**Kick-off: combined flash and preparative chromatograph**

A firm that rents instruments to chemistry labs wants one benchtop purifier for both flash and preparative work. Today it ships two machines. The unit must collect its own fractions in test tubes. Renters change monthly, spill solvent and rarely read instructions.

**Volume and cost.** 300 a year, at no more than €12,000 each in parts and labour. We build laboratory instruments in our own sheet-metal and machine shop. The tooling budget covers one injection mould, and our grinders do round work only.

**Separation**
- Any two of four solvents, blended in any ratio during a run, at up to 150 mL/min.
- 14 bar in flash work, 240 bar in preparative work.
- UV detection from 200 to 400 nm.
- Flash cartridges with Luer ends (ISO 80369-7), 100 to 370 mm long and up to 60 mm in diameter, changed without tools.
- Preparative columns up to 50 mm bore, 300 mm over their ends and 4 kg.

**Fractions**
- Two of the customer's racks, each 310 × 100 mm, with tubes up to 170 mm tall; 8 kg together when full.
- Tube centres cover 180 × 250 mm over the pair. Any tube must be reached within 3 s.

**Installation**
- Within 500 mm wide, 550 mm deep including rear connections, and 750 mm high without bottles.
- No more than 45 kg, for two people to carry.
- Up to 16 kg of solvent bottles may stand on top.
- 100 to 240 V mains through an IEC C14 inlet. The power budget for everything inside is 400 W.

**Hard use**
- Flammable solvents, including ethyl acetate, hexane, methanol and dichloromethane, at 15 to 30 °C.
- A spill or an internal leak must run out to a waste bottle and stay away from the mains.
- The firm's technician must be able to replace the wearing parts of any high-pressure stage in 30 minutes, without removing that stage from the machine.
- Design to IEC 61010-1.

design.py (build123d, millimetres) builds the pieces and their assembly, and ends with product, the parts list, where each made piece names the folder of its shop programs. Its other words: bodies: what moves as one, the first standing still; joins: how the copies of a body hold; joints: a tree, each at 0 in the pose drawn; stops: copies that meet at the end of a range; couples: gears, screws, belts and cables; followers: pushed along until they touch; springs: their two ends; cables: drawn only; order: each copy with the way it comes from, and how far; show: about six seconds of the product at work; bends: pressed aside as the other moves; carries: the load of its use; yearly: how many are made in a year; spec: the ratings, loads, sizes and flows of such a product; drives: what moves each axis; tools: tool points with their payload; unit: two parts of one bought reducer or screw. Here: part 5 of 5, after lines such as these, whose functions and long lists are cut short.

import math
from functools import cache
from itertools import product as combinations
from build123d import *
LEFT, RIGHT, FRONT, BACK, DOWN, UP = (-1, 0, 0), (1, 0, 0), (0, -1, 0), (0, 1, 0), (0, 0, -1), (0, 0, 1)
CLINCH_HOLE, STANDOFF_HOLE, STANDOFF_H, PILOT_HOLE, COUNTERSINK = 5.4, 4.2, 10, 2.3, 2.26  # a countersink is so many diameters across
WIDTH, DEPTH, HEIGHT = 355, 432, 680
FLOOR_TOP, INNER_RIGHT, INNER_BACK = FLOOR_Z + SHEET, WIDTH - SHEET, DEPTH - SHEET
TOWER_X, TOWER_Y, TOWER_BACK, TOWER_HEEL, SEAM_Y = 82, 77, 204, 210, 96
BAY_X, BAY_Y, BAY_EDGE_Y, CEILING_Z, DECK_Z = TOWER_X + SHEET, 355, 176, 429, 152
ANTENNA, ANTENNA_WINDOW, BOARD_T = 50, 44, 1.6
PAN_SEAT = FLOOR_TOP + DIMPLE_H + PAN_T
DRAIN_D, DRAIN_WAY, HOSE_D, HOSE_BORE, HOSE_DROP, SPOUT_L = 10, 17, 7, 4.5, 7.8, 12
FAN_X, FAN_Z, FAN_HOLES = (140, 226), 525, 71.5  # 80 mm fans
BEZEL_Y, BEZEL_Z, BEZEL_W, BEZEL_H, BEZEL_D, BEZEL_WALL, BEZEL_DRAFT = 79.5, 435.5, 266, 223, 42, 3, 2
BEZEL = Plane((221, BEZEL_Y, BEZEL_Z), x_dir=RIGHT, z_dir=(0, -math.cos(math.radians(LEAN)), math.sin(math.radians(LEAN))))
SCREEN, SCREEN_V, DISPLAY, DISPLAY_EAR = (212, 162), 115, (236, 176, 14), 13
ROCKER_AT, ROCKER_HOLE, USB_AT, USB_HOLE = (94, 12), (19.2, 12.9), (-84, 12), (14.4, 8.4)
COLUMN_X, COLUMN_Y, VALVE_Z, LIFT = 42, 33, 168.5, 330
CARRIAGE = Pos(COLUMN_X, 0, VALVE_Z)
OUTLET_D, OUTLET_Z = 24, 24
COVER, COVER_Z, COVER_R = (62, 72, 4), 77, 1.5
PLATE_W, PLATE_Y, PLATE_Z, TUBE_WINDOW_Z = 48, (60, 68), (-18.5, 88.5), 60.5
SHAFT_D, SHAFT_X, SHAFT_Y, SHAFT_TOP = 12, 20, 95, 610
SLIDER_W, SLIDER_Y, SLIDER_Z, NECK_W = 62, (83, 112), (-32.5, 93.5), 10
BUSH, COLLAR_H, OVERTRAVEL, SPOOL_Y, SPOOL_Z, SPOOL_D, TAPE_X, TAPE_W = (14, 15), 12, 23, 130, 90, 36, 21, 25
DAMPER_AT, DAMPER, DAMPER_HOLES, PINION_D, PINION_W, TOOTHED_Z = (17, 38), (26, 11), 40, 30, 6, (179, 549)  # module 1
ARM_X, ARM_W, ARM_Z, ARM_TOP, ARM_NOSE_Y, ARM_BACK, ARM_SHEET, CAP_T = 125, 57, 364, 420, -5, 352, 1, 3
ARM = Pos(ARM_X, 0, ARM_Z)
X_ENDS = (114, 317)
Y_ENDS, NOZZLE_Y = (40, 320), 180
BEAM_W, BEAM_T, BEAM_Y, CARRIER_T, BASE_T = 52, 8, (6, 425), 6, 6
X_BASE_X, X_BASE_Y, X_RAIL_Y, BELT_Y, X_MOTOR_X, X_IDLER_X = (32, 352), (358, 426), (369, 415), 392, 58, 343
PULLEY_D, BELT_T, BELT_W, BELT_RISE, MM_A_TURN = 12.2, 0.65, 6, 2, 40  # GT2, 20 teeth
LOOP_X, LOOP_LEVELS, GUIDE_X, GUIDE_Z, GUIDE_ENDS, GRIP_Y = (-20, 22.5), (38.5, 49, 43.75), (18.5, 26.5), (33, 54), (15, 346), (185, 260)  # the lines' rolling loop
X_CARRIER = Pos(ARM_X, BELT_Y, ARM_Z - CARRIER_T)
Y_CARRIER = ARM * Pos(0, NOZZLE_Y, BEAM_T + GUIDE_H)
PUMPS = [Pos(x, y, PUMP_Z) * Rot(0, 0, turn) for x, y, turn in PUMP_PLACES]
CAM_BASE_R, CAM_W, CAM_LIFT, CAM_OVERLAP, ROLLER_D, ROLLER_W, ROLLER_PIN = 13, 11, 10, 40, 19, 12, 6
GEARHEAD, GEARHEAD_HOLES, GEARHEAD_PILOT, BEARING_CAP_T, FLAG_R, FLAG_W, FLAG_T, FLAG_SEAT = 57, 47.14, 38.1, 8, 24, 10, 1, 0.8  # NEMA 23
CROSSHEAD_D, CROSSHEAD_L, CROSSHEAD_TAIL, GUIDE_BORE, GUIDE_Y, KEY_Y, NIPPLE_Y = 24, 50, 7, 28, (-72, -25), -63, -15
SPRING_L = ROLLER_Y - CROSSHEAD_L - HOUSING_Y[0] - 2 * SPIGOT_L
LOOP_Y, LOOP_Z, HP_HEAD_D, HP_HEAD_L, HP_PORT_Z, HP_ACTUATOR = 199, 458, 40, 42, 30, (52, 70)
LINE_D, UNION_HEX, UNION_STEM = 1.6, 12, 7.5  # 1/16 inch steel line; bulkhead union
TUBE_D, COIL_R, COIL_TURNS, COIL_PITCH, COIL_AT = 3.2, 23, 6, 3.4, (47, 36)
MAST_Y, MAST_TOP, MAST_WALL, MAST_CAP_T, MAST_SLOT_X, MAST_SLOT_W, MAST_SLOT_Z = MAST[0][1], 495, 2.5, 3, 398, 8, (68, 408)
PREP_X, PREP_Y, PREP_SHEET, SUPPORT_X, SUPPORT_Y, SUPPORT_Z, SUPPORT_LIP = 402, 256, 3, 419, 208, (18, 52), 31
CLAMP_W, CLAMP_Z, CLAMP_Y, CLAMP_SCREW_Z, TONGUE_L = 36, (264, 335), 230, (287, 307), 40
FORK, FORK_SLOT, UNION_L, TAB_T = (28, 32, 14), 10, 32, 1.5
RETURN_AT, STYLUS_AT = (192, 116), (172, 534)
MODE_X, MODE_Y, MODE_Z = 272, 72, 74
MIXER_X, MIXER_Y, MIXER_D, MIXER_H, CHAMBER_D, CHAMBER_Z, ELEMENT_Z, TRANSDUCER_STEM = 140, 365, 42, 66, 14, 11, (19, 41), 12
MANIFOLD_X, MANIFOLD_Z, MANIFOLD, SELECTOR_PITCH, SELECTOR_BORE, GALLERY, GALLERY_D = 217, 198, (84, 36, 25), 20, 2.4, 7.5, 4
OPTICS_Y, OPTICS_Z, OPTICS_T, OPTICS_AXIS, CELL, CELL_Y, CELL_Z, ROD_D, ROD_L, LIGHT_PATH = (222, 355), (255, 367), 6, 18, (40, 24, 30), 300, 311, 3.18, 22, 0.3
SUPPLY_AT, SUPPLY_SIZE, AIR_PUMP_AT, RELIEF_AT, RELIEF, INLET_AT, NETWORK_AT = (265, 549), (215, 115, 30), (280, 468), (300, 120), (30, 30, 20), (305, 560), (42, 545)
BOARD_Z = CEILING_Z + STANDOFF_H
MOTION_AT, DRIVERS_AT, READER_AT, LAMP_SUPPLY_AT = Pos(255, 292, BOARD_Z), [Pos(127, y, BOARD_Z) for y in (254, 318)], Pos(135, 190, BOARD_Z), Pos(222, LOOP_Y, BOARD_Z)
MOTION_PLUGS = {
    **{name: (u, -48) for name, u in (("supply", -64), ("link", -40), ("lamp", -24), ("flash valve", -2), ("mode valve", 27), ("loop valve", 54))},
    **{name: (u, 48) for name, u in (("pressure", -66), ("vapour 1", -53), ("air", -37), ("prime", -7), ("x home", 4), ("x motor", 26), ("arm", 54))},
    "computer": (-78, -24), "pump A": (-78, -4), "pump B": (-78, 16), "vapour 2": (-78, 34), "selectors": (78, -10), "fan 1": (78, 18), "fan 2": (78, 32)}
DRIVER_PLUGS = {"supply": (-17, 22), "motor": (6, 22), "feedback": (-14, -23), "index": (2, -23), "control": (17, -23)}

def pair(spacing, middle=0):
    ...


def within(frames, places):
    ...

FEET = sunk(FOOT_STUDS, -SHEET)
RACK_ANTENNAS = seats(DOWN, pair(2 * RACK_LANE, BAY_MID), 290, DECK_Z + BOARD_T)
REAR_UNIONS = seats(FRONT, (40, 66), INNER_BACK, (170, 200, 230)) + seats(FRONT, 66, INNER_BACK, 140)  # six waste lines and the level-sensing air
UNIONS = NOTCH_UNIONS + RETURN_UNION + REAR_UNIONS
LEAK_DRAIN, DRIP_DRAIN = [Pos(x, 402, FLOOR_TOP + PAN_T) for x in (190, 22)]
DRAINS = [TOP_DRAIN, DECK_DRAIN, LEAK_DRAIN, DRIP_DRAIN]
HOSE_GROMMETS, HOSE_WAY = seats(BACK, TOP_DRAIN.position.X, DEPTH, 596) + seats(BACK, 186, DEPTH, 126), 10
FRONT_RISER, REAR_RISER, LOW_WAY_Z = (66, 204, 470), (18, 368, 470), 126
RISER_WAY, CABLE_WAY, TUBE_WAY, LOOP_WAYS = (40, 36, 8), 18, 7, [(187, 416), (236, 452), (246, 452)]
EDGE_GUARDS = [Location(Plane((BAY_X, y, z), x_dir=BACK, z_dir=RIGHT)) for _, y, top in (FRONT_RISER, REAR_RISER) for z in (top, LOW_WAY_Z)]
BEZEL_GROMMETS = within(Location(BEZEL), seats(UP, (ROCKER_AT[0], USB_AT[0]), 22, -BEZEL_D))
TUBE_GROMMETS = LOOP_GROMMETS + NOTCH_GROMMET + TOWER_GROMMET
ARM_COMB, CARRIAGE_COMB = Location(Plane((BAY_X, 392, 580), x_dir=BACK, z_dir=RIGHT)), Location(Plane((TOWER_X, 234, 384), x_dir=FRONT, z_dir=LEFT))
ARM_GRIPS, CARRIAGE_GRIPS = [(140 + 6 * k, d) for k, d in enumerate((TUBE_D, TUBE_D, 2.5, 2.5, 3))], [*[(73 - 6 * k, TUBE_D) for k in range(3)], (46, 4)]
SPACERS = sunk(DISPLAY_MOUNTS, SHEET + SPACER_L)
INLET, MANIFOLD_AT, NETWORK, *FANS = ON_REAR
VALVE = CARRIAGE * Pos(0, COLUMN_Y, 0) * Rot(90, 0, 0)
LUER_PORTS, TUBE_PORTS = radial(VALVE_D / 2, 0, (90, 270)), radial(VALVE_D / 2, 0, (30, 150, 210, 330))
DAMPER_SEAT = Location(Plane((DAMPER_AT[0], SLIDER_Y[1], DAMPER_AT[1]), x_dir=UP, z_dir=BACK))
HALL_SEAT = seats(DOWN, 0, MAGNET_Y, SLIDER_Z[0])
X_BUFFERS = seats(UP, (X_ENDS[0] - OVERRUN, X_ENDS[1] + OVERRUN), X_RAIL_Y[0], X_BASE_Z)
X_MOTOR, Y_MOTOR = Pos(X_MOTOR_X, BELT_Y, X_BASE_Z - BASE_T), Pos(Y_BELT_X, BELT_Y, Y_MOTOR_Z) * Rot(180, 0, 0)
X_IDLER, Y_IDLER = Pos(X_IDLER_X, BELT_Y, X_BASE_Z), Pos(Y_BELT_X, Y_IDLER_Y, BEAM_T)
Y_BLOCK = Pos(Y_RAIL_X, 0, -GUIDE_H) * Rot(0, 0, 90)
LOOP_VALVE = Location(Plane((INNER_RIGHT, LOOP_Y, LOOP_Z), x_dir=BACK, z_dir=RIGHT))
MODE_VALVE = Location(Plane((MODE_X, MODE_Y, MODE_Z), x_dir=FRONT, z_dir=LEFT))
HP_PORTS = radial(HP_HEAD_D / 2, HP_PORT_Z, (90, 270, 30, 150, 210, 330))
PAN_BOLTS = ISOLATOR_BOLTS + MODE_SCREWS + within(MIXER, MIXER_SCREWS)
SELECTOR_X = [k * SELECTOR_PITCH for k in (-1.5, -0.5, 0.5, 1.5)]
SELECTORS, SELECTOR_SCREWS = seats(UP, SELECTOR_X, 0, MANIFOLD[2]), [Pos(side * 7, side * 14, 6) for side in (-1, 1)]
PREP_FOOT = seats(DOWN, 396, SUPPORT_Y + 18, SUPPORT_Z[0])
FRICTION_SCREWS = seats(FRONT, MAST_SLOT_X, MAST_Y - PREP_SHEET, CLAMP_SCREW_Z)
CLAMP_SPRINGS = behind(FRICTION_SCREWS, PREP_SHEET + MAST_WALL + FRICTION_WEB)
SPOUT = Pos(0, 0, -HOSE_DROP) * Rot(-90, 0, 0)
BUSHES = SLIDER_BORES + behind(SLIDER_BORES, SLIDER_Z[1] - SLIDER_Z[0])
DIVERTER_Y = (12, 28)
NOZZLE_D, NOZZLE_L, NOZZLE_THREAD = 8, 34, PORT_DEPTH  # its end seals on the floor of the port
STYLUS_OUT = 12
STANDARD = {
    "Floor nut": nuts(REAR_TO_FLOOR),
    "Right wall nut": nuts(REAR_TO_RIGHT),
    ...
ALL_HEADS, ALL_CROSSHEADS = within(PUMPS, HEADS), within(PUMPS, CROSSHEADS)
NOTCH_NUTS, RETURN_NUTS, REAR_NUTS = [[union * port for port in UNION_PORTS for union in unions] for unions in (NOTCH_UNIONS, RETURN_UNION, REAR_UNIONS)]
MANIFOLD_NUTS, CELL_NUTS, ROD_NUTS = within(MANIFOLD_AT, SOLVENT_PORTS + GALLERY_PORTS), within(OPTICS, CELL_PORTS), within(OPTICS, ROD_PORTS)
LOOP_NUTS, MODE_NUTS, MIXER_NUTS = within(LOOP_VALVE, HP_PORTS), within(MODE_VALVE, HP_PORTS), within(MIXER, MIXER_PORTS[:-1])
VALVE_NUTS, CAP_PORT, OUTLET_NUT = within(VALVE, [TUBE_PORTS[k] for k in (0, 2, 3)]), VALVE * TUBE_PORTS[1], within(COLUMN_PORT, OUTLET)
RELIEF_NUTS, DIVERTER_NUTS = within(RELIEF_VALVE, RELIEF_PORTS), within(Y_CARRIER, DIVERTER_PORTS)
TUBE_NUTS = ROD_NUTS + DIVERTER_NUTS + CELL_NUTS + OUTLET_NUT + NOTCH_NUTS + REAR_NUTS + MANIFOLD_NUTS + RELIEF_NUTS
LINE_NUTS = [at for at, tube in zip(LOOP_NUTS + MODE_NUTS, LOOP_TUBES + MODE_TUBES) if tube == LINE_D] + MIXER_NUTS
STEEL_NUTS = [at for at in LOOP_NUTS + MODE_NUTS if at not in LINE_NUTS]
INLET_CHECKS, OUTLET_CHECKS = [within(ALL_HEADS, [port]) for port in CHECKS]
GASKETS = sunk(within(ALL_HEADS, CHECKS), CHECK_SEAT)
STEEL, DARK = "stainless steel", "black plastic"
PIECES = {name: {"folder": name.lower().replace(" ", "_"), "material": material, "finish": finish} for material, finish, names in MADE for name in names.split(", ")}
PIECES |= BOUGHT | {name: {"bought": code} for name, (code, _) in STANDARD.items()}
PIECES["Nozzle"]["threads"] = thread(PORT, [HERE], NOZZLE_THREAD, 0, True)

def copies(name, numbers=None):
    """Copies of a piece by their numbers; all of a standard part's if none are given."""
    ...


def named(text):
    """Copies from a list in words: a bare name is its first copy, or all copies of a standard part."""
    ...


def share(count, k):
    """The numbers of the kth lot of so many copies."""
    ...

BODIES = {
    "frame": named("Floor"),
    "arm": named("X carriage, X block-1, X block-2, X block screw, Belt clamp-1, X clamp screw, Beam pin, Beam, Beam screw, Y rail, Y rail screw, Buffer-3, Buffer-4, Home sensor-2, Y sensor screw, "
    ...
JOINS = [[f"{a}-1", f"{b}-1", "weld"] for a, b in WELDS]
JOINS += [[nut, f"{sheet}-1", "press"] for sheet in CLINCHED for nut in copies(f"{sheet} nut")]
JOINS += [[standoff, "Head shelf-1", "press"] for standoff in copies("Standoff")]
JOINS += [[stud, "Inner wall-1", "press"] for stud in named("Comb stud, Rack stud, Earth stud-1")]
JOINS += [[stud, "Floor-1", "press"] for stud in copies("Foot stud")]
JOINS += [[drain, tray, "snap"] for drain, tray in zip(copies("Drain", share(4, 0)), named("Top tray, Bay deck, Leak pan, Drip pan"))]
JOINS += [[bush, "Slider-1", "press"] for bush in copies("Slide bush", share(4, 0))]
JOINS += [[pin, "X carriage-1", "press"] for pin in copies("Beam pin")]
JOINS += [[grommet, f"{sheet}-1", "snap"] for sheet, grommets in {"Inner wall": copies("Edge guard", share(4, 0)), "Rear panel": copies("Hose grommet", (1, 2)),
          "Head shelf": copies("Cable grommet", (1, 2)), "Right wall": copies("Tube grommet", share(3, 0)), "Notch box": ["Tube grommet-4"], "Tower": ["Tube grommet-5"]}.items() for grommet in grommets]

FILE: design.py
JOINS += [[*named(both), how] for how, pairs in {
    "press": ["Earth stud-2, Rear panel", "Valve sleeve, Valve body", "Mixing element, Mixer"],
    "crimp": ["Quartz rod-1, Tube nut-1", "Quartz rod-2, Tube nut-2"],  # the nut closes its ferrule round the rod
    "glue": ["Trim plate, Fascia", "Liner, Inner wall", "Antenna cover, Tower", "Tag antenna-1, Bay deck", "Tag antenna-2, Bay deck", "Tag antenna-3, Tower", "Arm cap, Arm cover",
             "Stylus holder, Right wall", "Left brush, Tower", "Right brush, Tower", "Home magnet, Valve stem"],  # by adhesive transfer tape; the cap and the magnet by epoxy
    "snap": ["Handle-1, Left panel", "Handle-2, Right wall", "Rocker switch, Bezel", "USB socket, Bezel"],
    "rests": ["Rack tray, Bay deck", "Stylus, Stylus holder", "Bypass tube, Column port", "Column union, Column fork-2", "Drip pan, Floor"],  # the bypass tube is wedged in its Luer by the carriage's spring
}.items() for both in pairs]
for k in share(4, 0):
    pump = (k + 1) // 2
    JOINS += [[f"Guide bush-{k}", f"Pump housing-{pump}", "press"], [f"Bearing inner ring-{k}", f"Camshaft-{pump}", "press"], [f"Roller pin-{k}", f"Crosshead-{k}", "press"], [f"Plunger keeper-{k}", f"Crosshead-{k}", "press"]]


def joint(name, kind, on, moves, at, axis, span=None, **more):
    return {"name": name, "type": kind, "on": on, "moves": moves, "at": at.position, "axis": axis, **({"range": span} if span else {}), **more}


CLAMP_TRAVEL = [end - sum(CLAMP_SCREW_Z) / 2 + way * TONGUE_L / 2 for end, way in zip(MAST_SLOT_Z, (1, -1))]
JOINTS = [
    joint("collector x", "slide", "frame", "arm", X_CARRIER, RIGHT, [x - ARM_X for x in X_ENDS]),
    joint("collector y", "slide", "arm", "nozzle", Y_CARRIER * Y_BLOCK, BACK, [y - NOZZLE_Y for y in Y_ENDS]),
    joint("x pulley", "hinge", "frame", "x pulley", X_MOTOR, UP),
    joint("y pulley", "hinge", "arm", "y pulley", ARM * Y_MOTOR, UP),
    joint("x idler", "hinge", "frame", "x idler", X_IDLER, UP),
    joint("y idler", "hinge", "arm", "y idler", ARM * Y_IDLER, UP),
    # The carriage is lifted by hand, with the damper running free. Let go, its spring and weight (41 N) sink it at 80 mm/s against the damper, and hold it on the bypass tube.
    # With nothing under it, it sinks by OVERTRAVEL to its bumpers: the range leaves that out
    joint("flash carriage", "slide", "frame", "carriage", CARRIAGE * Pos(0, SHAFT_Y, 0), UP, [0, LIFT], holds_by="hand"),
    joint("damper", "hinge", "carriage", "pinion", CARRIAGE * DAMPER_SEAT, BACK),
    joint("flash valve", "hinge", "carriage", "plug", VALVE, BACK),
    joint("loop valve", "hinge", "frame", "loop rotor", LOOP_VALVE, RIGHT, [0, 60]),
    joint("mode valve", "hinge", "frame", "mode rotor", MODE_VALVE, LEFT, [0, 60]),
    joint("prep clamp", "slide", "frame", "prep clamp", FRICTION_SCREWS[0], UP, CLAMP_TRAVEL, holds_by=["Prep slider-1", "Mast-1"]),
    *[joint(f"pump {p}", "hinge", "frame", f"camshaft {p}", at, Plane(at).x_dir) for p, at in zip("AB", PUMPS)],
    *[joint(f"plunger {k}", "slide", "frame", f"plunger {k}", at, Plane(at).z_dir, pair(CAM_LIFT)) for k, at in enumerate(ALL_CROSSHEADS, 1)],
]


def put(names, way=UP, travel=60):
    """One step for each copy named."""
    return [{"put": [name], "from": way, "travel": travel} for name in named(names)]


def together(names, way=UP, travel=60):
    return [{"put": named(names), "from": way, "travel": travel}]


def fit(name, places=None, numbers=None, travel=None, beyond=()):
    """Screws, nuts and fittings go in along their own axes; beyond is their way through the cabinet."""
    places, ways = places or STANDARD[name][1], {}
    for k in numbers or range(1, len(places) + 1):
        ways.setdefault(tuple(round(v, 4) + 0.0 for v in Plane(places[k - 1]).z_dir), []).append(f"{name}-{k}")
    length = float(STANDARD[name][0].rpartition("x")[2]) if name in STANDARD and "x" in STANDARD[name][0] else 8
    return [{"put": names, "path": [Vector(way) * (travel or length + 4), *beyond]} for way, names in ways.items()]


def tube_nuts(places):
    kinds = {"Tube nut": TUBE_NUTS, "Valve nut": VALVE_NUTS, "Return nut": RETURN_NUTS, "Steel nut": STEEL_NUTS, "Line nut": LINE_NUTS}
    return [step for name, every in kinds.items() if (numbers := [k for k, at in enumerate(every, 1) if at in places]) for step in fit(name, every, numbers)]


def screws(names):
    return [step for name in names.split(", ") for step in fit(name)]


def group(name, steps, *path):
    """Built on the bench, and brought in backward along the path."""
    return [{"group": name, "steps": steps}, {"put": [f"@{name}"], "path": list(path)}]


def clinched(sheet):
    return put(sheet) + fit(f"{sheet} nut")


def pump_steps(k):
    n, steps, pump = k + 1, put(f"Pump housing-{k + 1}"), Plane(PUMPS[k])
    right, back = pump.x_dir, pump.y_dir
    lot = lambda name: fit(name, numbers=share(len(STANDARD[name][1]) // 2, k))
    shaft = put(f"Camshaft-{n}") + together(f"Bearing inner ring-{2 * n - 1}, Bearing outer ring-{2 * n - 1}", -right) + together(f"Bearing inner ring-{2 * n}, Bearing outer ring-{2 * n}", right)
    steps += together(f"Guide bush-{2 * n - 1}, Guide bush-{2 * n}", -back, 100) + group(f"camshaft {n}", shaft, right * 140)
    steps += put(f"Bearing cap-{2 * n - 1}", -right) + lot("Cap screw") + put(f"Index sensor-{n}", -right) + lot("Index sensor screw") + put(f"Index flag-{n}", -right) + lot("Flag screw")
    steps += put(f"Bearing cap-{2 * n}", right) + together(f"Pump motor-{n}, Pump motor shaft-{n}", right) + lot("Gearhead screw")
    for h in share(2, k):
        crosshead = put(f"Crosshead-{h}") + put(f"Cam roller-{h}", back) + put(f"Roller pin-{h}", right) + put(f"Plunger-{h}, Plunger keeper-{h}", -back)
        head = put(f"Pump head-{h}") + put(f"Plunger seal-{h}, Seal backup-{h}", back) + fit("Check gasket", GASKETS, share(2, h - 1), 20) + put(f"Inlet check valve-{h}", DOWN) + put(f"Check valve-{h}")
        steps += group(f"crosshead {h}", crosshead, back * -110) + put(f"Return spring-{h}, Backup ring-{h}", -back) + group(f"head {h}", head, back * -40) + put(f"Grease nipple-{h}")
    base = put(f"Pump base-{n}") + [{"put": copies("Isolator", share(4, k)), "from": DOWN, "travel": 20}] + lot("Isolator screw")
    return steps + lot("Head screw") + lot("Key screw") + lot("Key nut") + group(f"pump base {n}", base, (0, 0, -40)) + lot("Housing screw")


FROM_REAR, FROM_BAY = [(0, 0, 24), (0, 420, 0)], [(0, 0, 190), (0, -400, 0)]
OUT_OF_BEZEL, INTO_HEAD = BEZEL.z_dir, -BEZEL.z_dir
ORDER = [
    # Chassis
    *clinched("Floor"), *screws("Foot stud"), *put("Notch box"), *group("inner wall", put("Inner wall") + fit("Earth stud", numbers=[1]) + screws("Comb stud, Rack stud"), (0, 0, 60)),
    *group("deck rail", clinched("Deck rail"), (300, 0, 0)), *group("bay wall", clinched("Bay wall"), (300, 0, 0)), *put("Collector shelf", BACK, 100),
    *group("head shelf", put("Head shelf") + fit("Standoff"), (300, 0, 0)), *group("right wall", clinched("Right wall"), (60, 0, 0)),
    *fit("Foot", FEET), *put("Cheek", FRONT, 380), *screws("Cheek screw"),
    *fit("Edge guard", EDGE_GUARDS), *fit("Cable grommet", BEZEL_GROMMETS), *fit("Tube grommet", TUBE_GROMMETS, share(4, 0)),
    # Prep column holder
    *group("prep mast", put("Mast") + group("friction pad", put("Friction pad") + fit("Clamp spring", CLAMP_SPRINGS, travel=20) + screws("Friction nut"), (0, 6, 0), (0, 0, 240))
           + group("prep slider", put("Prep slider") + put("Column fork-2", DOWN) + screws("Upper fork screw") + put("Finger tab") + screws("Tab screw"), (0, -60, 0))
           + screws("Friction screw") + put("Mast cap") + screws("Mast cap screw"), (60, 0, 0)), *fit("Mast screw", travel=40, beyond=[(0, 80, 0)]),
    *group("prep support", put("Prep support, Column fork-1") + screws("Lower fork screw") + fit("Prep foot", PREP_FOOT), (80, 0, 0)), *screws("Support screw"),
    # Left compartment
    *together("Union-1, Union-2, Union-3"), *fit("Union nut", numbers=(1, 2, 3)), *tube_nuts(NOTCH_NUTS),
    *put("Carriage comb", LEFT, 100), *put("Arm comb, Earth washer-1", RIGHT, 20), *fit("Earth nut", numbers=[1]), *screws("Comb nut"),
    *put("Air pump, Spring spool, Damper rack, Vapour sensor-2", LEFT, 100), *screws("Air pump screw, Spool screw, Rack nut"), *fit("Vapour sensor screw", numbers=(3, 4)),
    *group("relief valve", put("Relief valve") + tube_nuts(RELIEF_NUTS), (-100, 0, 0)), *screws("Relief valve screw"), {"put": ["Drip pan-1"], "path": [(0, 0, 4), (-100, 0, 0)]}, *put("Drain-4", DOWN, 20),
    *group("detector", put("Optics plate") + group("flow cell", put("Flow cell") + put("Quartz rod-1", FRONT) + put("Quartz rod-2", BACK) + tube_nuts(ROD_NUTS + CELL_NUTS), (-60, 0, 0))
           + put("Lamp house, Spectrometer", LEFT) + screws("Flow cell screw, Optics screw"), (-100, 0, 0)), *screws("Optics plate screw"),
    # Tower
    *together("Guide shaft-1, Guide shaft-2", LEFT, 100), *screws("Shaft foot screw"), *together("Bumper-1, Bumper-2", UP, 560), *fit("Collar set screw", numbers=(1, 2)),
    *group("slider", put("Slider") + fit("Slide bush", BUSHES, travel=20) + screws("Tape screw") + together("Damper, Damper pinion", BACK) + screws("Damper screw")
           + group("valve drive", together("Valve gearmotor, Valve gearmotor shaft") + put("Valve stem", FRONT) + screws("Stem set screw, Home magnet"), (0, 80, 0)) + screws("Gearmotor screw")
           + put("Hall switch", DOWN) + screws("Hall switch nut"), (0, 0, 560)),
    *together("Bumper-3, Bumper-4", UP, 100), *fit("Collar set screw", numbers=(3, 4)), *put("Guide head", UP, 100), *screws("Shaft head screw, Guide head screw"),
    *group("tower", clinched("Tower") + put("Tube grommet-5, Tag antenna-3, Antenna cover", FRONT) + put("Left brush, Right brush", BACK, 140), (0, -160, 0)), *screws("Tower screw"),
    *group("column foot", put("Column port") + tube_nuts(OUTLET_NUT) + put("Column foot"), (0, -90, 0)), *screws("Column foot screw, Column port screw"), *put("Liner", LEFT, 20),
    *group("flash valve", put("Valve body") + put("Valve sleeve, Valve plug, Thrust washer, Disc spring, Carriage plate", BACK) + screws("Valve body screw") + put("Sample port") + put("Luer tip", DOWN)
           + tube_nuts(VALVE_NUTS) + fit("Port plug", [CAP_PORT]) + put("Cartridge shelf") + screws("Shelf screw"), (0, -70, 0)), *screws("Carriage plate screw"),
    {"put": ["Bypass tube-1"], "path": [(0, 0, 8), (0, -60, 0)], "aside": {name: (0, 0, 20) for name in BODIES["carriage"] + BODIES["plug"] + BODIES["pinion"]}},
    *put("Fascia", FRONT), *fit("Fascia screw", travel=40, beyond=FROM_BAY), *put("Trim plate", FRONT),
    # Pumps and valves
    {"put": copies("Pan spacer", share(len(PAN_BOLTS), 0)), "from": UP, "travel": 30}, {"put": ["Leak pan-1"], "path": FROM_REAR}, *put("Drain-3", DOWN, 20),
    {"put": ["Vapour sensor-1"], "path": [(8, 0, 0), (0, -40, 0), *FROM_BAY]}, *fit("Vapour sensor screw", numbers=(1, 2)),
    *group("mode valve", clinched("Valve bracket") + together("Six-port valve, Six-port rotor", RIGHT) + screws("Mode valve screw") + tube_nuts(MODE_NUTS), *FROM_BAY),
    *screws("Valve bracket screw"), *group("pump A", pump_steps(0), *FROM_REAR), *group("pump B", pump_steps(1), *FROM_REAR), *screws("Isolator bolt"),
    *group("mixer", put("Mixer, Mixing element, Pressure transducer") + tube_nuts(MIXER_NUTS) + put("Prime valve", RIGHT), *FROM_REAR), *screws("Mixer screw"),
    {"put": ["Union-4"], "path": [(-30, 0, 0), *FROM_BAY]}, *fit("Union nut", numbers=[4]), *tube_nuts(RETURN_NUTS),
    *group("bay deck", put("Bay deck, Tag antenna-1, Tag antenna-2") + put("Drain-2", DOWN), (0, 0, 100), (0, -380, 0)), *fit("Deck screw", travel=60, beyond=[(0, -400, 0)]), {"put": ["Rack tray-1"], "path": [(0, 0, 60), (0, -350, 0)]},
    # Collector; a belt is an endless one, laid in rather than wound, simplified. The Y belt lies slack until its motor is lowered into it, and drawn back by the bracket's slots
    *group("x axis", put("Collector base") + together("X rail-1, X block-1") + together("X rail-2, X block-2")
           + [step | {"aside": {name: (30, 0, 0) for name in copies("X block", (1, 2))}} for step in fit("X rail screw")] + fit("Buffer", X_BUFFERS)
           + group("x motor", together("X motor, X motor shaft") + put("Pulley-1") + screws("X set screw"), (0, 0, -40)) + screws("X motor screw")
           + together("Idler hub-1, Idler wheel-1") + screws("X idler screw") + put("Home sensor-1") + screws("X sensor screw") + [{"put": ["X belt-1"], "in_place": "wound"}]
           + group("x carriage", put("X carriage") + screws("Beam pin") + put("Belt clamp-1", DOWN) + screws("X clamp screw"), (0, 0, 40)) + screws("X block screw"), (0, 0, 1), (-360, 0, 0)),
    *fit("Collector base screw", travel=30, beyond=[(0, 80, 0)]),
    *group("beam", put("Beam") + together("Y rail, Y block") + screws("Y rail screw") + together("Buffer-3, Buffer-4") + together("Idler hub-2, Idler wheel-2") + screws("Y idler screw")
           + put("Home sensor-2") + screws("Y sensor screw") + [{"put": ["Y belt-1"], "in_place": "wound"}]
           + group("y carriage", put("Y carriage, Diverter") + screws("Diverter screw") + put("Belt clamp-2", DOWN) + screws("Y clamp screw") + tube_nuts(DIVERTER_NUTS), (0, 0, 40))
           + screws("Y block screw") + put("Nozzle", DOWN) + together("Guide post-1, Guide post-2") + put("Line guide") + screws("Line guide screw"), (0, 0, 7), (0, -440, 0)), *screws("Beam screw"),
    *group("y motor", together("Y motor, Y motor shaft") + put("Pulley-2", DOWN) + screws("Y set screw") + put("Motor bracket", DOWN) + screws("Y motor screw"), (0, 0, 30), (0, 100, 0)),
    *screws("Motor bracket screw"),
    *group("arm cover", put("Arm cover") + put("Arm cap", OUT_OF_BEZEL), (0, -360, 0)), *screws("Arm cover screw"),
    # Display and boards
    *group("bezel", put("Bezel") + put("Rocker switch, USB socket", OUT_OF_BEZEL) + put("Touchscreen", INTO_HEAD) + screws("Display screw")
           + fit("Display spacer", within(Location(BEZEL), SPACERS)), OUT_OF_BEZEL * 140), *fit("Spacer screw", travel=34, beyond=[BEZEL.y_dir * 240]),
    *put("Computer board", INTO_HEAD, 30), *screws("Computer screw"),
    {"put": named("Injector, Injector rotor"), "path": [(-50, 0, 0), (0, 0, 240)]}, *screws("Loop valve screw"), *tube_nuts(LOOP_NUTS), *put("Fill port", RIGHT),
    *together("Motion board, Pump driver-1, Pump driver-2, Tag reader, Lamp supply", UP, 240), *screws("Board screw"),
    {"put": ["Power supply-1"], "path": [(6, 0, 0), (0, 0, 200)]}, *screws("Supply screw"),
    # Covers
    *group("top deck", clinched("Top deck"), (0, 0, 20), (0, 300, 0)), *screws("Right wall screw"),
    *group("rear panel", clinched("Rear panel") + fit("Earth stud", numbers=[2]) + put("Earth washer-2", FRONT) + fit("Earth nut", numbers=[2]) + put("Mains inlet, Network socket, Fan-1, Fan-2", FRONT) + screws("Socket screw, Fan screw")
           + fit("Hose grommet", HOSE_GROMMETS) + fit("Union", UNIONS, range(5, 12)) + fit("Union nut", numbers=range(5, 12)) + put("Manifold", FRONT) + screws("Manifold screw")
           + fit("Solvent selector", within(MANIFOLD_AT, SELECTORS)) + screws("Selector screw") + tube_nuts(REAR_NUTS + MANIFOLD_NUTS), (0, 80, 0)), *screws("Rear panel screw"),
    *put("Hatch", BACK), *screws("Hatch screw"), *together("Tray spacer-1, Tray spacer-2"), {"put": ["Top tray-1"], "path": [BEZEL.y_dir * 52, (0, 300, 0)]}, *screws("Sealing washer, Top tray screw"),
    {"put": ["Drain-1"], "path": [(0, 0, -20), (-80, 0, 0)]}, *put("Handle-2, Stylus holder", RIGHT), *put("Stylus", UP, 80), {"put": ["Column union-1"], "path": [(0, 0, 4), (60, 0, 0)]},
    *group("left panel", put("Left panel") + put("Handle-1", LEFT), (-60, 0, 0)), *screws("Left panel screw"),
]


def cable(kind, *stretches, bend=None):
    """A cable or tube by its corners, which are rounded. A stretch may begin with its body; between two stretches it hangs free."""
    (d, finish), through = kind, []
    for stretch in stretches:
        body, *corners = stretch if isinstance(stretch[0], str) else ["frame", *stretch]
        points = [Vector(corner) for corner in corners]
        legs = [b - a for a, b in zip(points, points[1:])]
        room = [leg.length * (0.48 if 0 < k < len(legs) - 1 else 0.96) for k, leg in enumerate(legs)]
        ways = [leg.normalized() for leg in legs]
        through.append([body, points[0], ways[0]])
        for k, corner in enumerate(points[1:-1]):
            setback = min((bend or 4 * d) * math.tan(math.radians(ways[k].get_angle(ways[k + 1])) / 2) + 1, *room[k:k + 2])
            through += [[body, corner - ways[k] * setback, ways[k]], [body, corner + ways[k + 1] * setback, ways[k + 1]]]
        through.append([body, points[-1], ways[-1]])
    return {"d": d, "finish": finish, "through": through}


def out(at, start, straight=12):
    """The first two corners of what leaves a port or a nut."""
    return [(at * Pos(0, 0, height)).position for height in (start, start + straight)]


def into(at, end, straight=12):
    return out(at, end, straight)[::-1]


def plug(board, name, top=470):
    """Up from a socket of the motion board or a pump driver."""
    socket = board * Pos(*(MOTION_PLUGS if board is MOTION_AT else DRIVER_PLUGS)[name], BOARD_T)
    return out(socket, 0, top - socket.position.Z)


def lane(riser, k):
    """The corners of one lane of a riser: out of the head, down the left compartment, and into the pump bay."""
    x, y, top = riser
    a, y = (k % 4 - 1.5) * 6, y + (k // 4 - 2) * 6.5
    return [(BAY_X + 30, y, top - a), (x + a, y, top - a), (x + a, y, LOW_WAY_Z + a), (BAY_X + 16, y, LOW_WAY_Z + a)]


def down_to(riser, k, z):
    entry, top = lane(riser, k)[:2]
    return [entry, top, (*top[:2], z)]


def from_board(board, name, corners):
    return [*plug(board, name, corners[0][2]), *corners]


def drop(corners, x, y, z):
    """Goes on at its height, and comes down on a part."""
    return [*corners, (x, y, Vector(corners[-1]).Z), (x, y, z)]


def on_bezel(*points):
    return [BEZEL.from_local_coords(point) for point in points]


def eye(comb, grip, z):
    """Over or under an eye of a comb."""
    return (*tuple((comb * Pos(0, 0, grip[0])).position)[:2], z)


def carriage_tube(k, outside, onward):
    """From a nut of the flash valve through the carriage's window, and by a loop that hangs in the left compartment up through the comb."""
    x, z, (below, above) = COLUMN_X + (k - 1) * 3.5, VALVE_Z + TUBE_WINDOW_Z, [eye(CARRIAGE_COMB, CARRIAGE_GRIPS[k], height) for height in (374, 440 - 5 * k)]
    return cable(BLACK_TUBE, ["carriage", *outside, (x, 44, z), (x, 126, z), (below[0], 144, z), (below[0], 144, z - 50)], [below, above, *onward], bend=30)


def arm_line(kind, k, fixed, on_arm, on_nozzle=None):
    """From the comb by a loop to the arm's tail, and on along the arm."""
    over, under = [eye(ARM_COMB, ARM_GRIPS[k], z) for z in (LOOM_Z, 562)]
    stretches = [[*fixed, over, under, Vector(under) + (16, 0, -30)], ["arm", (on_arm[0][0], on_arm[0][1], 440), *on_arm]]
    return cable(kind, *stretches, *([["nozzle", *on_nozzle]] if on_nozzle else []))


def rolling_line(kind, k, fixed, end):
    """Leaves the line guide's grip forward, turns on R21 and comes back to the diverter. 220 mm lie free: the turn rolls between y 32 and 172 as the nozzle goes from end to end."""
    x, z = ARM_X + 7 + 4 * (0, 2, 1)[k], ARM_Z + LOOP_LEVELS[k]
    on_arm = [(x, 372 + 5 * k, 393), (x, 340, 393), (x, 312, z), (ARM_X + LOOP_X[1], 284, z), (ARM_X + LOOP_X[1], GRIP_Y[0], z)]
    return arm_line(kind, k, fixed, on_arm, end)


def coiled(start, end, r, turns):
    """The corners of an upright coil."""
    start, rise = Vector(start), (Vector(end) - Vector(start)) / (4 * turns)
    return [["frame", (Pos(start + rise * k) * Rot(0, 0, 90 * k) * Pos(r, 0, 0)).position, Vector(BACK).rotate(Axis.Z, 90 * k)] for k in range(4 * turns + 1)]


def sample_loop():
    """5 mL of stainless tube, coiled between the loop valve's top and bottom ports."""
    start, quarters = 14, 4 * COIL_TURNS + 1
    coil = [LOOP_VALVE * Pos(*COIL_AT, start + COIL_PITCH * k / 4) * Rot(0, 0, -90 * k) * Pos(0, COIL_R, 0) for k in range(quarters + 1)]
    first, last = coil[0].position, coil[-1].position
    top, bottom = within(LOOP_VALVE, HP_PORTS[:2])
    lead = cable(STEEL_LOOP, [*out(top, 9, first.Z - LOOP_Z - 29), first - Vector(0, 22, 0), first - Vector(0, 12, 0)], bend=12)
    tail = cable(STEEL_LOOP, [last - Vector(0, 0, 8), last - Vector(0, 0, 24), (last.X - 4, LOOP_Y + 34, 412), *into(bottom, 9, 22)], bend=16)
    return lead | {"through": lead["through"] + [["frame", at.position, Plane(at).x_dir] for at in coil] + tail["through"]}


MAINS, FEED, MOTOR, LEAD = (5.2, "black rubber"), (5.5, "#b0281e plastic"), (5.5, "black rubber"), (4, "black rubber")  # 2 x 0.75, 2 x 1.5, 3 x 1 and up to 7 x 0.25 square mm
SIGNAL, PAIR, COAX, EARTH = (3, "#77787c plastic"), (2.5, DARK), (2, "#b08050 plastic"), (2.5, "#7fae2c plastic")
CLEAR_TUBE, BLACK_TUBE, STEEL_LINE, STEEL_LOOP, TAPE, HOSE = (TUBE_D, "#c9cce4 plastic"), (TUBE_D, DARK), (LINE_D, STEEL), (TUBE_D, STEEL), (0.3, STEEL), (HOSE_D, "black rubber")
WASTE, LOOM_Z = REAR_NUTS[len(REAR_UNIONS):], 603
NUT, COMPUTER_BACK, SUPPLY_FACE = 9.5, -BEZEL_D - STANDOFF_H - BOARD_T - 14, BAY_X + SUPPLY_SIZE[2]

# Mains, 100 to 240 V, 4.6 A at most: fused inlet > rocker (both poles) > power supply, all in the dry head, which the fans keep above the pressure of the wet compartments.
# Earth goes from the inlet to the rear panel's stud, on to the chassis' stud, and to the supply
# The other covers are earthed by their screws, whose seats and nuts are masked from the paint. Each cable is drawn as one sheath round all the cores of its plug
MAINS_CABLES = [
    cable(MAINS, [(314, 385, 572), (314, 364, 572), (324, 330, 572), (324, 164, 572), *on_bezel((97, 22, -76), (97, 22, -36), (97, 12, -17))]),
    cable(MAINS, [*on_bezel((91, 12, -17), (91, 22, -36), (88, 22, -72)), (306, 186, 592), (SUPPLY_FACE, 186, 592)]),
    cable(EARTH, [(296, 385, 577), (296, 372, 577), (272, 372, 577), (272, 422, 577), (268, 422, 577)]),
    cable(EARTH, [(264, 422, 577), (93, 422, 577), (93, 410, 545), (93, 398, 545)]),
    cable(EARTH, [(93, 394, 545), (93, SUPPLY_AT[0] + SUPPLY_SIZE[0] / 2, 545)]),
]

# 24 V, 16.5 A from the power supply, on three leads that bear all of it as far as a 10 A fuse on each board: 6.5 A to a pump at full load (the two share the flow, so 8 A to both)
# and 7.5 A to the motion board; the control caps their sum at 14 A. From there each thin lead has its own fuse: 1.2 A to the computer (which gives the screen 12 V, and USB parts 5 V), 1.5 A to the lamp supply, and the coils and fans.
FEEDS = [cable(FEED, [(SUPPLY_FACE, 170, z), (x, 170, z), (x, top.Y - 24, 484), top, socket]) for board, x, z in ((MOTION_AT, 170, 518), (DRIVERS_AT[0], 132, 502), (DRIVERS_AT[1], 142, 510))
         for socket, top in [plug(board, "supply", 484)]]
FEEDS += [
    cable(PAIR, [*plug(MOTION_AT, "computer", 540), *on_bezel((-44, 106, COMPUTER_BACK - 26), (-44, 106, COMPUTER_BACK))]),
    cable(LEAD, [*plug(MOTION_AT, "lamp", 484), *into(LAMP_SUPPLY_AT * Pos(9, 14, BOARD_T), 16, 27)]),  # 24 V, return and enable
    cable(LEAD, [*out(LAMP_SUPPLY_AT * Pos(-26, 14, BOARD_T), 16, 22), *down_to(FRONT_RISER, 16, 410), (60, 345, 410), (60, 345, CELL_Z + 22)]),  # lamp, 1 kV insulation
]

# A pump driver's three half bridges (13 A peak) feed its motor, and read its Hall sensors, encoder and index. The motion board holds their enable line low on vapour in either pan,
# over 16 bar unless the mode valve stands on prep, over 260 bar, on a broken pressure lead, or when its controller stops.
PUMP_CABLES = [lead for driver, name, riser, pump, way in zip(DRIVERS_AT, ("pump A", "pump B"), (FRONT_RISER, REAR_RISER), PUMPS, (0, 1)) for lead in (
    cable(MOTOR, drop(from_board(driver, "motor", lane(riser, (17, 3)[way])), *(pump * Pos(124, 0, 28.5)).position)),
    cable(SIGNAL, drop(from_board(driver, "feedback", lane(riser, (7, 2)[way])), *(pump * Pos(159, 0, 28.5)).position)),
    cable(PAIR, drop(from_board(driver, "index", lane(riser, (2, 7)[way])), *(pump * Pos(-67, 0, FLAG_R + 4.5)).position)),
    cable(SIGNAL, plug(MOTION_AT, name, 464) + plug(driver, "control", 464)[::-1]))]

# The motion board makes 5 V, 1 A for the sensors. Two stepper drivers (1.5 A, but X is held to 0.25 A so that the arm can't hurt a finger) move the collector, three H-bridges (limited to 1.1 and 2 A) turn the valves,
# and twelve transistors switch the selectors' eight coils, the diverter (which falls back to waste), the prime valve, the air pump and the lamp; the fans run on 24 V.
# The third core of the diverter's lead earths its body and the steel nozzle, which bleeds the solvent's static charge before it falls.
CONTROL_CABLES = [
    cable(SIGNAL, [*from_board(MOTION_AT, "x motor", down_to(REAR_RISER, 18, 298)), (X_MOTOR_X - 26, BELT_Y + 4, 298)]),
    cable(PAIR, [*from_board(MOTION_AT, "x home", down_to(REAR_RISER, 19, 380)), (70, BELT_Y, 380), (70, BELT_Y, 354), (X_ENDS[0] - 23.5, BELT_Y, 354)]),
    arm_line(SIGNAL, 4, plug(MOTION_AT, "arm", LOOM_Z), [(ARM_X + 25.5, BELT_Y, 418), (ARM_X + 11, BELT_Y, 418)]),  # Y motor
    arm_line(PAIR, 3, plug(MOTION_AT, "arm", LOOM_Z), [(ARM_X + 22, 366, 384), (ARM_X + 8, 355, 384), (ARM_X - 13, 355, 384), (ARM_X - 13, 346, 379)]),  # Y home
    rolling_line(PAIR, 2, plug(MOTION_AT, "arm", LOOM_Z), [(ARM_X + LOOP_X[0] + 6.5, NOZZLE_Y + y, ARM_Z + LOOP_LEVELS[2]) for y in (-10, DIVERTER_Y[0])]),  # diverter
    cable(EARTH, [eye(ARM_COMB, ARM_GRIPS[2], LOOM_Z - 8), (220, 402, LOOM_Z - 8), (95, 402, LOOM_Z - 8), (95, 402, 560), (93, 396, 547)]),
    cable(LEAD, [*from_board(MOTION_AT, "flash valve", [(BAY_X + 30, 216, 456), (36, 216, 456), *[eye(CARRIAGE_COMB, CARRIAGE_GRIPS[3], z) for z in (420, 374)]])],
          ["carriage", (COLUMN_X, 198, 132), (COLUMN_X, 198, VALVE_Z), (COLUMN_X, 182, VALVE_Z)]),  # motor, both encoder channels and the Hall switch
    cable(PAIR, ["carriage", *out(CARRIAGE * HALL_SEAT[0], 8, 10), (COLUMN_X, 170, 118), (COLUMN_X, 190, 146), (COLUMN_X, 182, VALVE_Z - 10)]),
    cable(LEAD, drop(from_board(MOTION_AT, "mode valve", lane(FRONT_RISER, 6)), 320, MODE_Y, MODE_Z + 26)),
    cable(LEAD, drop(plug(MOTION_AT, "loop valve", 504), 310, LOOP_Y, LOOP_Z + 26)),
    cable(PAIR, drop(from_board(MOTION_AT, "pressure", lane(REAR_RISER, 5)), MIXER_X, MIXER_Y, PAN_SEAT + MIXER_H + 34)),
    cable(PAIR, drop([*from_board(MOTION_AT, "prime", lane(REAR_RISER, 6)), (140, 346, 129)], MIXER_X + 52, MIXER_Y, PAN_SEAT + 54.5)),
    cable(PAIR, drop(from_board(MOTION_AT, "vapour 1", lane(REAR_RISER, 0)), 92, 325, 64)),
    cable(PAIR, drop([*from_board(MOTION_AT, "vapour 2", down_to(REAR_RISER, 4, 84))], 75, 260, 64)),
    cable(LEAD, [*from_board(MOTION_AT, "air", lane(REAR_RISER, 1)[:1]), (60, 355, 473), (60, AIR_PUMP_AT[0] + 45, 473)]),
    *[cable(PAIR, [*from_board(MOTION_AT, "selectors", lane(REAR_RISER, 8 + k)), (120, 380, LOW_WAY_Z + 6 * k - 9), (MANIFOLD_X + x, 380, LOW_WAY_Z + 6 * k - 9), (MANIFOLD_X + x, 380, MANIFOLD_Z - GALLERY - 6.8)])
      for k, x in enumerate(SELECTOR_X)],
    *[cable(PAIR, [*plug(MOTION_AT, f"fan {k}", 556 + 4 * k), (x - 26, 378, 556 + 4 * k), (x - 26, INNER_BACK - 25, 556 + 4 * k)]) for k, x in enumerate(FAN_X, 1)],
]

# The computer: serial link to the motion board, screen, front USB socket, network, tag reader with its three antennas, spectrometer
DATA_CABLES = [
    cable(SIGNAL, [*plug(MOTION_AT, "link", 520), *on_bezel((-6, 96, COMPUTER_BACK - 20), (-6, 96, COMPUTER_BACK))]),
    cable(SIGNAL, on_bezel((0, 71, -60), (0, 40, -60), (0, 40, -BEZEL_WALL - DISPLAY[2]))),
    cable(SIGNAL, on_bezel((-50, 71, -62), (-50, 50, -62), (USB_AT[0], 24, -62), (USB_AT[0], 22, -36), (*USB_AT, -20))),
    cable(LEAD, [*on_bezel((10, 120, COMPUTER_BACK), (10, 120, COMPUTER_BACK - 40)), (156, 381, 473), (NETWORK_AT[0], 381, 473), *into(NETWORK, 28, 21)]),
    cable(PAIR, drop(on_bezel((-40, 80, COMPUTER_BACK), (-40, 80, COMPUTER_BACK - 24)), 150, 190, BOARD_Z + BOARD_T + 6)),
    cable(SIGNAL, [*on_bezel((-54, 80, COMPUTER_BACK), (-54, 80, COMPUTER_BACK - 20)), *down_to(FRONT_RISER, 18, CELL_Z), (69, CELL_Y - 76, CELL_Z)]),
    *[cable(COAX, [*out(READER_AT * Pos(6 * k, -8, BOARD_T), 6, 20), *lane(FRONT_RISER, 14 + k), (at.position.X, 270, 138), *into(at, BOARD_T, 14)]) for k, at in enumerate(RACK_ANTENNAS)],
    cable(COAX, [*out(READER_AT * Pos(-6, -8, BOARD_T), 6, 26), *down_to(FRONT_RISER, 0, COVER_Z), (COLUMN_X, 170, COVER_Z), (COLUMN_X, TOWER_Y, COVER_Z)]),
]

# Solvent: selectors > pumps > mixer > mode valve > relief and flash valve, or injector > column > mode valve > flow cell > notch link > diverter > nozzle or waste
# The mode valve joins the mixer (270) and the flow cell (90) to the flash side (330 out, 30 back), or after 60 degrees to the prep side (210 out, 150 back).
# The injector's needle port fills the loop, which overflows at one vent (330); turned, it puts the loop before the column, and the needle port is flushed to the other (30).
# Tubes, the sample loop and the constant-force spring's tape are drawn as cables
SUCTION = [(4, 0, 104, 110), (6, 1, 224, 114), (7, 2, 336, 150), (5, 3, 212, 142)]  # the manifold's nut, the pump head, and x and z of the run between them
PRESSURE = [[(139, 110, 124), (176, 300, 124), (150, 320, 100)], [(200, 110, 126), (188, 300, 126), (104, 334, 106), (100, 345, 60)], [(270, 386, 126), (204, 340, 112), (186, 345, 50)], [(222, 398, 122), (160, 408, 100)]]
TUBES = [
    *[cable(CLEAR_TUBE, [*out(MANIFOLD_NUTS[nut], NUT, 20), (x, 412, z), (x, y, z), (x, y, 19), *into(INLET_CHECKS[k], 14, 14)] if k < 2 else [*out(MANIFOLD_NUTS[nut], NUT, 26), (x, 416, z), (x, 412, 19), *into(INLET_CHECKS[k], 14, 14)])
      for nut, k, x, z in SUCTION for y in [INLET_CHECKS[k].position.Y - 18]],
    *[cable(STEEL_LINE, [*out(check, 14, 12), *way, *into(nut, 9, 9)]) for check, way, nut in zip(OUTLET_CHECKS, PRESSURE, MIXER_NUTS)],
    cable(STEEL_LINE, [*out(MIXER_NUTS[4], 9, 8), (102, 345, 107), (112, 240, 107), (232, 236, 108), (262, 112, 108), (262, 112, 30), *into(MODE_NUTS[1], 9, 15)]),
    cable(STEEL_LINE, [*out(MODE_NUTS[4], 9, 10), (232, 122, 68), (232, 122, 132), (349, 183, 132), (349, 183, 380), (348, 187, 417), (383, *LOOP_WAYS[0]), (383, 160, 440), *into(LOOP_NUTS[3], 9, 12)]),  # behind the wall's lip
    cable(STEEL_LINE, [*out(RETURN_NUTS[1], NUT, 14), (242, 112, 116), *into(MODE_NUTS[3], 9, 10)]),
    cable(BLACK_TUBE, [*out(MODE_NUTS[5], 9, 20), (218, 24, 64), (218, 24, 121), (124, 110, 121), *lane(FRONT_RISER, 4)[:1:-1], (60, 250, RELIEF_AT[1]), *into(RELIEF_NUTS[0], NUT, 12)]),
    carriage_tube(0, [*out(VALVE_NUTS[1], NUT, 22), (12, 42, 196)], [(12, 280, 440), (12, 280, 200), *into(RELIEF_NUTS[1], NUT, 24)]),  # solvent
    cable(CLEAR_TUBE, [*out(RELIEF_NUTS[2], NUT, 14), (50, 340, 96), (50, 394, 96), *into(WASTE[6], NUT, 18)]),  # relief

    carriage_tube(1, [*out(VALVE_NUTS[0], NUT, 12), (72, 38, 208)], [(15, 342, 435), (24, 342, 200), (40, 384, 200), *into(WASTE[1], NUT, 12)]),  # waste
    carriage_tube(2, [*out(VALVE_NUTS[2], NUT, 16), (80, 28, 186), (68, 34, 218)], [(21, 262, 430), (21, 262, 456), (42, 262, 456)]),  # air
    cable(BLACK_TUBE, [*out(OUTLET_NUT[0], NUT, 54), (15, 108, OUTLET_Z), *into(NOTCH_NUTS[0], NUT, 17)]),
    cable(CLEAR_TUBE, [*out(NOTCH_NUTS[3], NUT, 30), (36, 204, 113), (100, 204, 113), (118, 160, 130), (226, 80, 138), *into(MODE_NUTS[2], 9, 14)]),
    cable(CLEAR_TUBE, [*out(MODE_NUTS[0], 9, 24), (124, 190, 126), *lane(FRONT_RISER, 13)[:1:-1], (63, 210.5, 240), *into(CELL_NUTS[0], NUT, 36)]),
    cable(CLEAR_TUBE, [*out(CELL_NUTS[1], NUT, 20), (24, 306, 360), (24, 306, 100), *into(NOTCH_NUTS[4], NUT, 24)]),
    cable(BLACK_TUBE, [*out(NOTCH_NUTS[1], NUT, 22), *into(NOTCH_NUTS[2], NUT, 22)], bend=12),
    *[rolling_line(CLEAR_TUBE, k, [*start, *down_to(REAR_RISER, 12 + k, z)[::-1], (134 + 5 * k, 374.5, 480), (140 + 5 * k, 372, LOOM_Z)], into(DIVERTER_NUTS[k], NUT, 1))
      for k, (start, z) in enumerate([(out(NOTCH_NUTS[5], NUT, 15), 90), (out(WASTE[2], NUT, 20), 230)])],
    *[cable(CLEAR_TUBE, [*hanging, (376 + 4 * k, y, z), (328, y, z), (344 + 4 * k, y + 36, 464), (344 + 4 * k, 420, 464 + 5 * k), (BAY_X + 36, 420, 464 + 5 * k), *down_to(REAR_RISER, 14 + k, 200 + 30 * k), *into(WASTE[4 + k], NUT, 14)], bend=40)
      for k, ((y, z), hanging) in enumerate(zip(LOOP_WAYS[1:], (  # unbroken along the head's walls, clear of the boards
          [*out(LOOP_NUTS[5], 9, 14), (374, 230, 410), (372, 186, 398), (371, 200, 360), (371, 240, 358), (371, 246, 404)],
          [*out(LOOP_NUTS[2], 9, 19), (400, 236, 432), (386, 164, 418), (378, 186, 364), (375, 250, 338), (372, 306, 376), (372, 296, 440)])))],
    cable(CLEAR_TUBE, [(MIXER_X + 52, MIXER_Y + 9.5, PAN_SEAT + 45), (MIXER_X + 52, 396, PAN_SEAT + 45), (150, 396, 117), *lane(REAR_RISER, 16)[:1:-1], (9, 381, 170), *into(WASTE[0], NUT, 14)]),  # prime waste
    cable(CLEAR_TUBE, [(42, 310, 456), (27, 310, 456), (27, 326, 240), (27, 326, 170), (66, 384, 170), *into(WASTE[3], NUT, 12)]),  # level sensing
    sample_loop(),
    cable(STEEL_LINE, [*out(LOOP_NUTS[4], 9, 12), (364, 176, 400), (362, 200, 352), (362, 270, 352), (362, 270, 412), (402, 176, 412), (402, 182, 380), (402, 213, 362)],
          ["prep clamp", (PREP_X, PREP_Y, CLAMP_Z[1] + 18), (PREP_X, PREP_Y, CLAMP_Z[1] + 6)], bend=40),  # its loop pays out as the clamp goes down
    cable(STEEL_LINE, ["prep clamp", (PREP_X, PREP_Y, CLAMP_Z[1] - UNION_L + 4), (PREP_X, PREP_Y, CLAMP_Z[1] - UNION_L - 8)],
          [(402, 267, 200), (402, 272, 178), (410, 310, 142), (424, 310, 92), (402, 300, 86), (402, 200, 110), *into(RETURN_NUTS[0], NUT, 16)], bend=30),
    cable(TAPE, [(COLUMN_X + TAPE_X, SPOOL_Y - SPOOL_D / 2, SPOOL_Z + z) for z in (0, 10)],
          ["carriage", *[(COLUMN_X + TAPE_X, SLIDER_Y[1] + 0.2, VALVE_Z + z) for z in (-40, -28)]]),  # with the carriage's weight it holds the Luers shut against twice what 14 bar lifts
]
HOSES = [cable(HOSE, [*out(drain * SPOUT, SPOUT_L, 8), *out(grommet, -20, 44)]) for drain, grommet in zip(DRAINS, HOSE_GROMMETS)]
HOSES += [cable(HOSE, out(drain * SPOUT, SPOUT_L, 42)) for drain in (LEAK_DRAIN, DRIP_DRAIN)]
CORD_HEAD, CORD_TAIL = [cable((2, DARK), [Vector(WIDTH, *STYLUS_AT) + corner for corner in corners], bend=6) for corners in (
    ((STYLUS_OUT + 3, 0, 133), (STYLUS_OUT + 8, 12, 133), (STYLUS_OUT + 4, 14, 112)), ((STYLUS_OUT + 4, 14, -6), (STYLUS_OUT, 10, -18), (2, -4, -18), (2, -4, 0)))]
STYLUS_CORD = CORD_HEAD | {"through": CORD_HEAD["through"] + coiled(*[Vector(WIDTH + STYLUS_OUT + 2, STYLUS_AT[0] + 14, STYLUS_AT[1] + z) for z in (108, -2)], 2.5, 36) + CORD_TAIL["through"]}
CABLES = MAINS_CABLES + FEEDS + PUMP_CABLES + CONTROL_CABLES + DATA_CABLES + TUBES + HOSES + [STYLUS_CORD]

product = {
    "name": "Flash and preparative chromatograph with fraction collector",
    "yearly": 300,
    "pieces": PIECES,
    "bodies": BODIES,
    "joins": JOINS,
    "joints": JOINTS,
    "stops": [{"joint": name, "at": at, "between": named(both)} for name, ends in {
        "collector x": [(X_ENDS[0] - ARM_X, "X block-1, Buffer-1"), (X_ENDS[1] - ARM_X, "X block-1, Buffer-2")],
        "collector y": [(Y_ENDS[0] - NOZZLE_Y, "Y block, Buffer-3"), (Y_ENDS[1] - NOZZLE_Y, "Y block, Buffer-4")],
        "flash carriage": [(0, "Luer tip, Bypass tube"), (LIFT, "Slider, Bumper-3")],
        "prep clamp": [(at, "Friction pad, Mast") for at in CLAMP_TRAVEL],
    }.items() for at, both in ends],
    "couples": [
        {"follows": "x pulley", "drive": "collector x", "ratio": -360 / MM_A_TURN, "between": named("Pulley-1, Belt clamp-1"), "belt": "X belt-1"},
        {"follows": "y pulley", "drive": "collector y", "ratio": 360 / MM_A_TURN, "between": named("Pulley-2, Belt clamp-2"), "belt": "Y belt-1"},
        {"follows": "x idler", "drive": "x pulley", "between": named("Idler wheel-1, Pulley-1"), "belt": "X belt-1"},
        {"follows": "y idler", "drive": "y pulley", "between": named("Idler wheel-2, Pulley-2"), "belt": "Y belt-1"},
        {"follows": "damper", "drive": "flash carriage", "ratio": 360 / (math.pi * PINION_D), "between": named("Damper pinion, Damper rack"), "unit": True},
    ],
    "bends": [[brush, presser] for brush in named("Left brush, Right brush") for presser in named("Slider, Valve stem")],
    "followers": [{"joint": f"plunger {k}", "between": [f"Cam roller-{k}", f"Camshaft-{(k + 1) // 2}"], "toward": -1} for k in share(4, 0)],
    "springs": [{"copy": f"Return spring-{k}", "from": [f"plunger {k}", (at * Pos(0, 0, CROSSHEAD_L)).position], "to": ["frame", (at * Pos(0, 0, CROSSHEAD_L + SPRING_L)).position]}
                for k, at in enumerate(ALL_CROSSHEADS, 1)],
    "drives": [
        {"joint": "collector x", "by": named("X motor, X motor shaft"), "rated": 45, "peak": 65, "speed": 150},  # what the motor could give; the control holds it to 11.5 N
        {"joint": "collector y", "by": named("Y motor, Y motor shaft"), "rated": 22, "peak": 32, "speed": 150},
        {"joint": "flash valve", "by": named("Valve gearmotor, Valve gearmotor shaft"), "rated": 1, "peak": 2, "speed": 360},
        {"joint": "loop valve", "by": named("Injector, Injector rotor"), "rated": 2.5, "peak": 3, "speed": 180},
        {"joint": "mode valve", "by": named("Six-port valve, Six-port rotor"), "rated": 2.5, "peak": 3, "speed": 180},
        *[{"joint": f"pump {p}", "by": [f"Pump motor-{k}", f"Pump motor shaft-{k}"], "rated": 9, "peak": 18, "speed": 840} for k, p in enumerate("AB", 1)],
    ],
    "tools": [{"on": "Nozzle-1", "at": (Y_CARRIER * Pos(0, 0, CARRIER_T - NOZZLE_L)).position, "payload_kg": 0.1}],
    "carries": [{"on": ["Top tray-1"], "newtons": 160}, {"on": ["Rack tray-1"], "newtons": 80}, {"on": ["Column fork-1"], "newtons": 40}],
    "cables": CABLES,
    "order": ORDER,
    "show": [
        {"move": {"flash carriage": 170, "prep clamp": -120}, "seconds": 0.8},
        {"move": {"flash carriage": 0, "prep clamp": 0, "collector y": -140}, "seconds": 2.1},
        {"move": {"flash valve": 60}, "seconds": 0.3},
        {"move": {"collector y": 40, "pump A": -720, "pump B": -360}, "seconds": 1.3, "steady": True},
        {"move": {"flash valve": 0, "loop valve": 60, "mode valve": 60}, "seconds": 0.4},
        {"move": {"collector x": 185, "collector y": -120, "pump A": -1080, "pump B": -1080}, "seconds": 1.3, "steady": True},
        {"move": {"collector x": 0, "collector y": 0, "loop valve": 0, "mode valve": 0}, "seconds": 1.3},
    ],
    "spec": {"size": [430, DEPTH, HEIGHT], "grams": 37400, "volts": 230, "watts": 400, "flows": [
        *[{"of": "solvent", "bar": 14, "in": out(port, -7)[0], "out": out(VALVE * LUER_PORTS[1], -7)[0], "open": {"flash valve": angle}, "shut": {"flash valve": angle - 60}, "bore": 1}
          for port, angle in ((VALVE_NUTS[1], 60), (VALVE * LUER_PORTS[0], 120))],
        {"of": "solvent", "bar": 240, "in": out(INLET_CHECKS[0], 4)[0], "out": out(OUTLET_CHECKS[0], 4)[0], "bore": 1.5},
    ]},
}
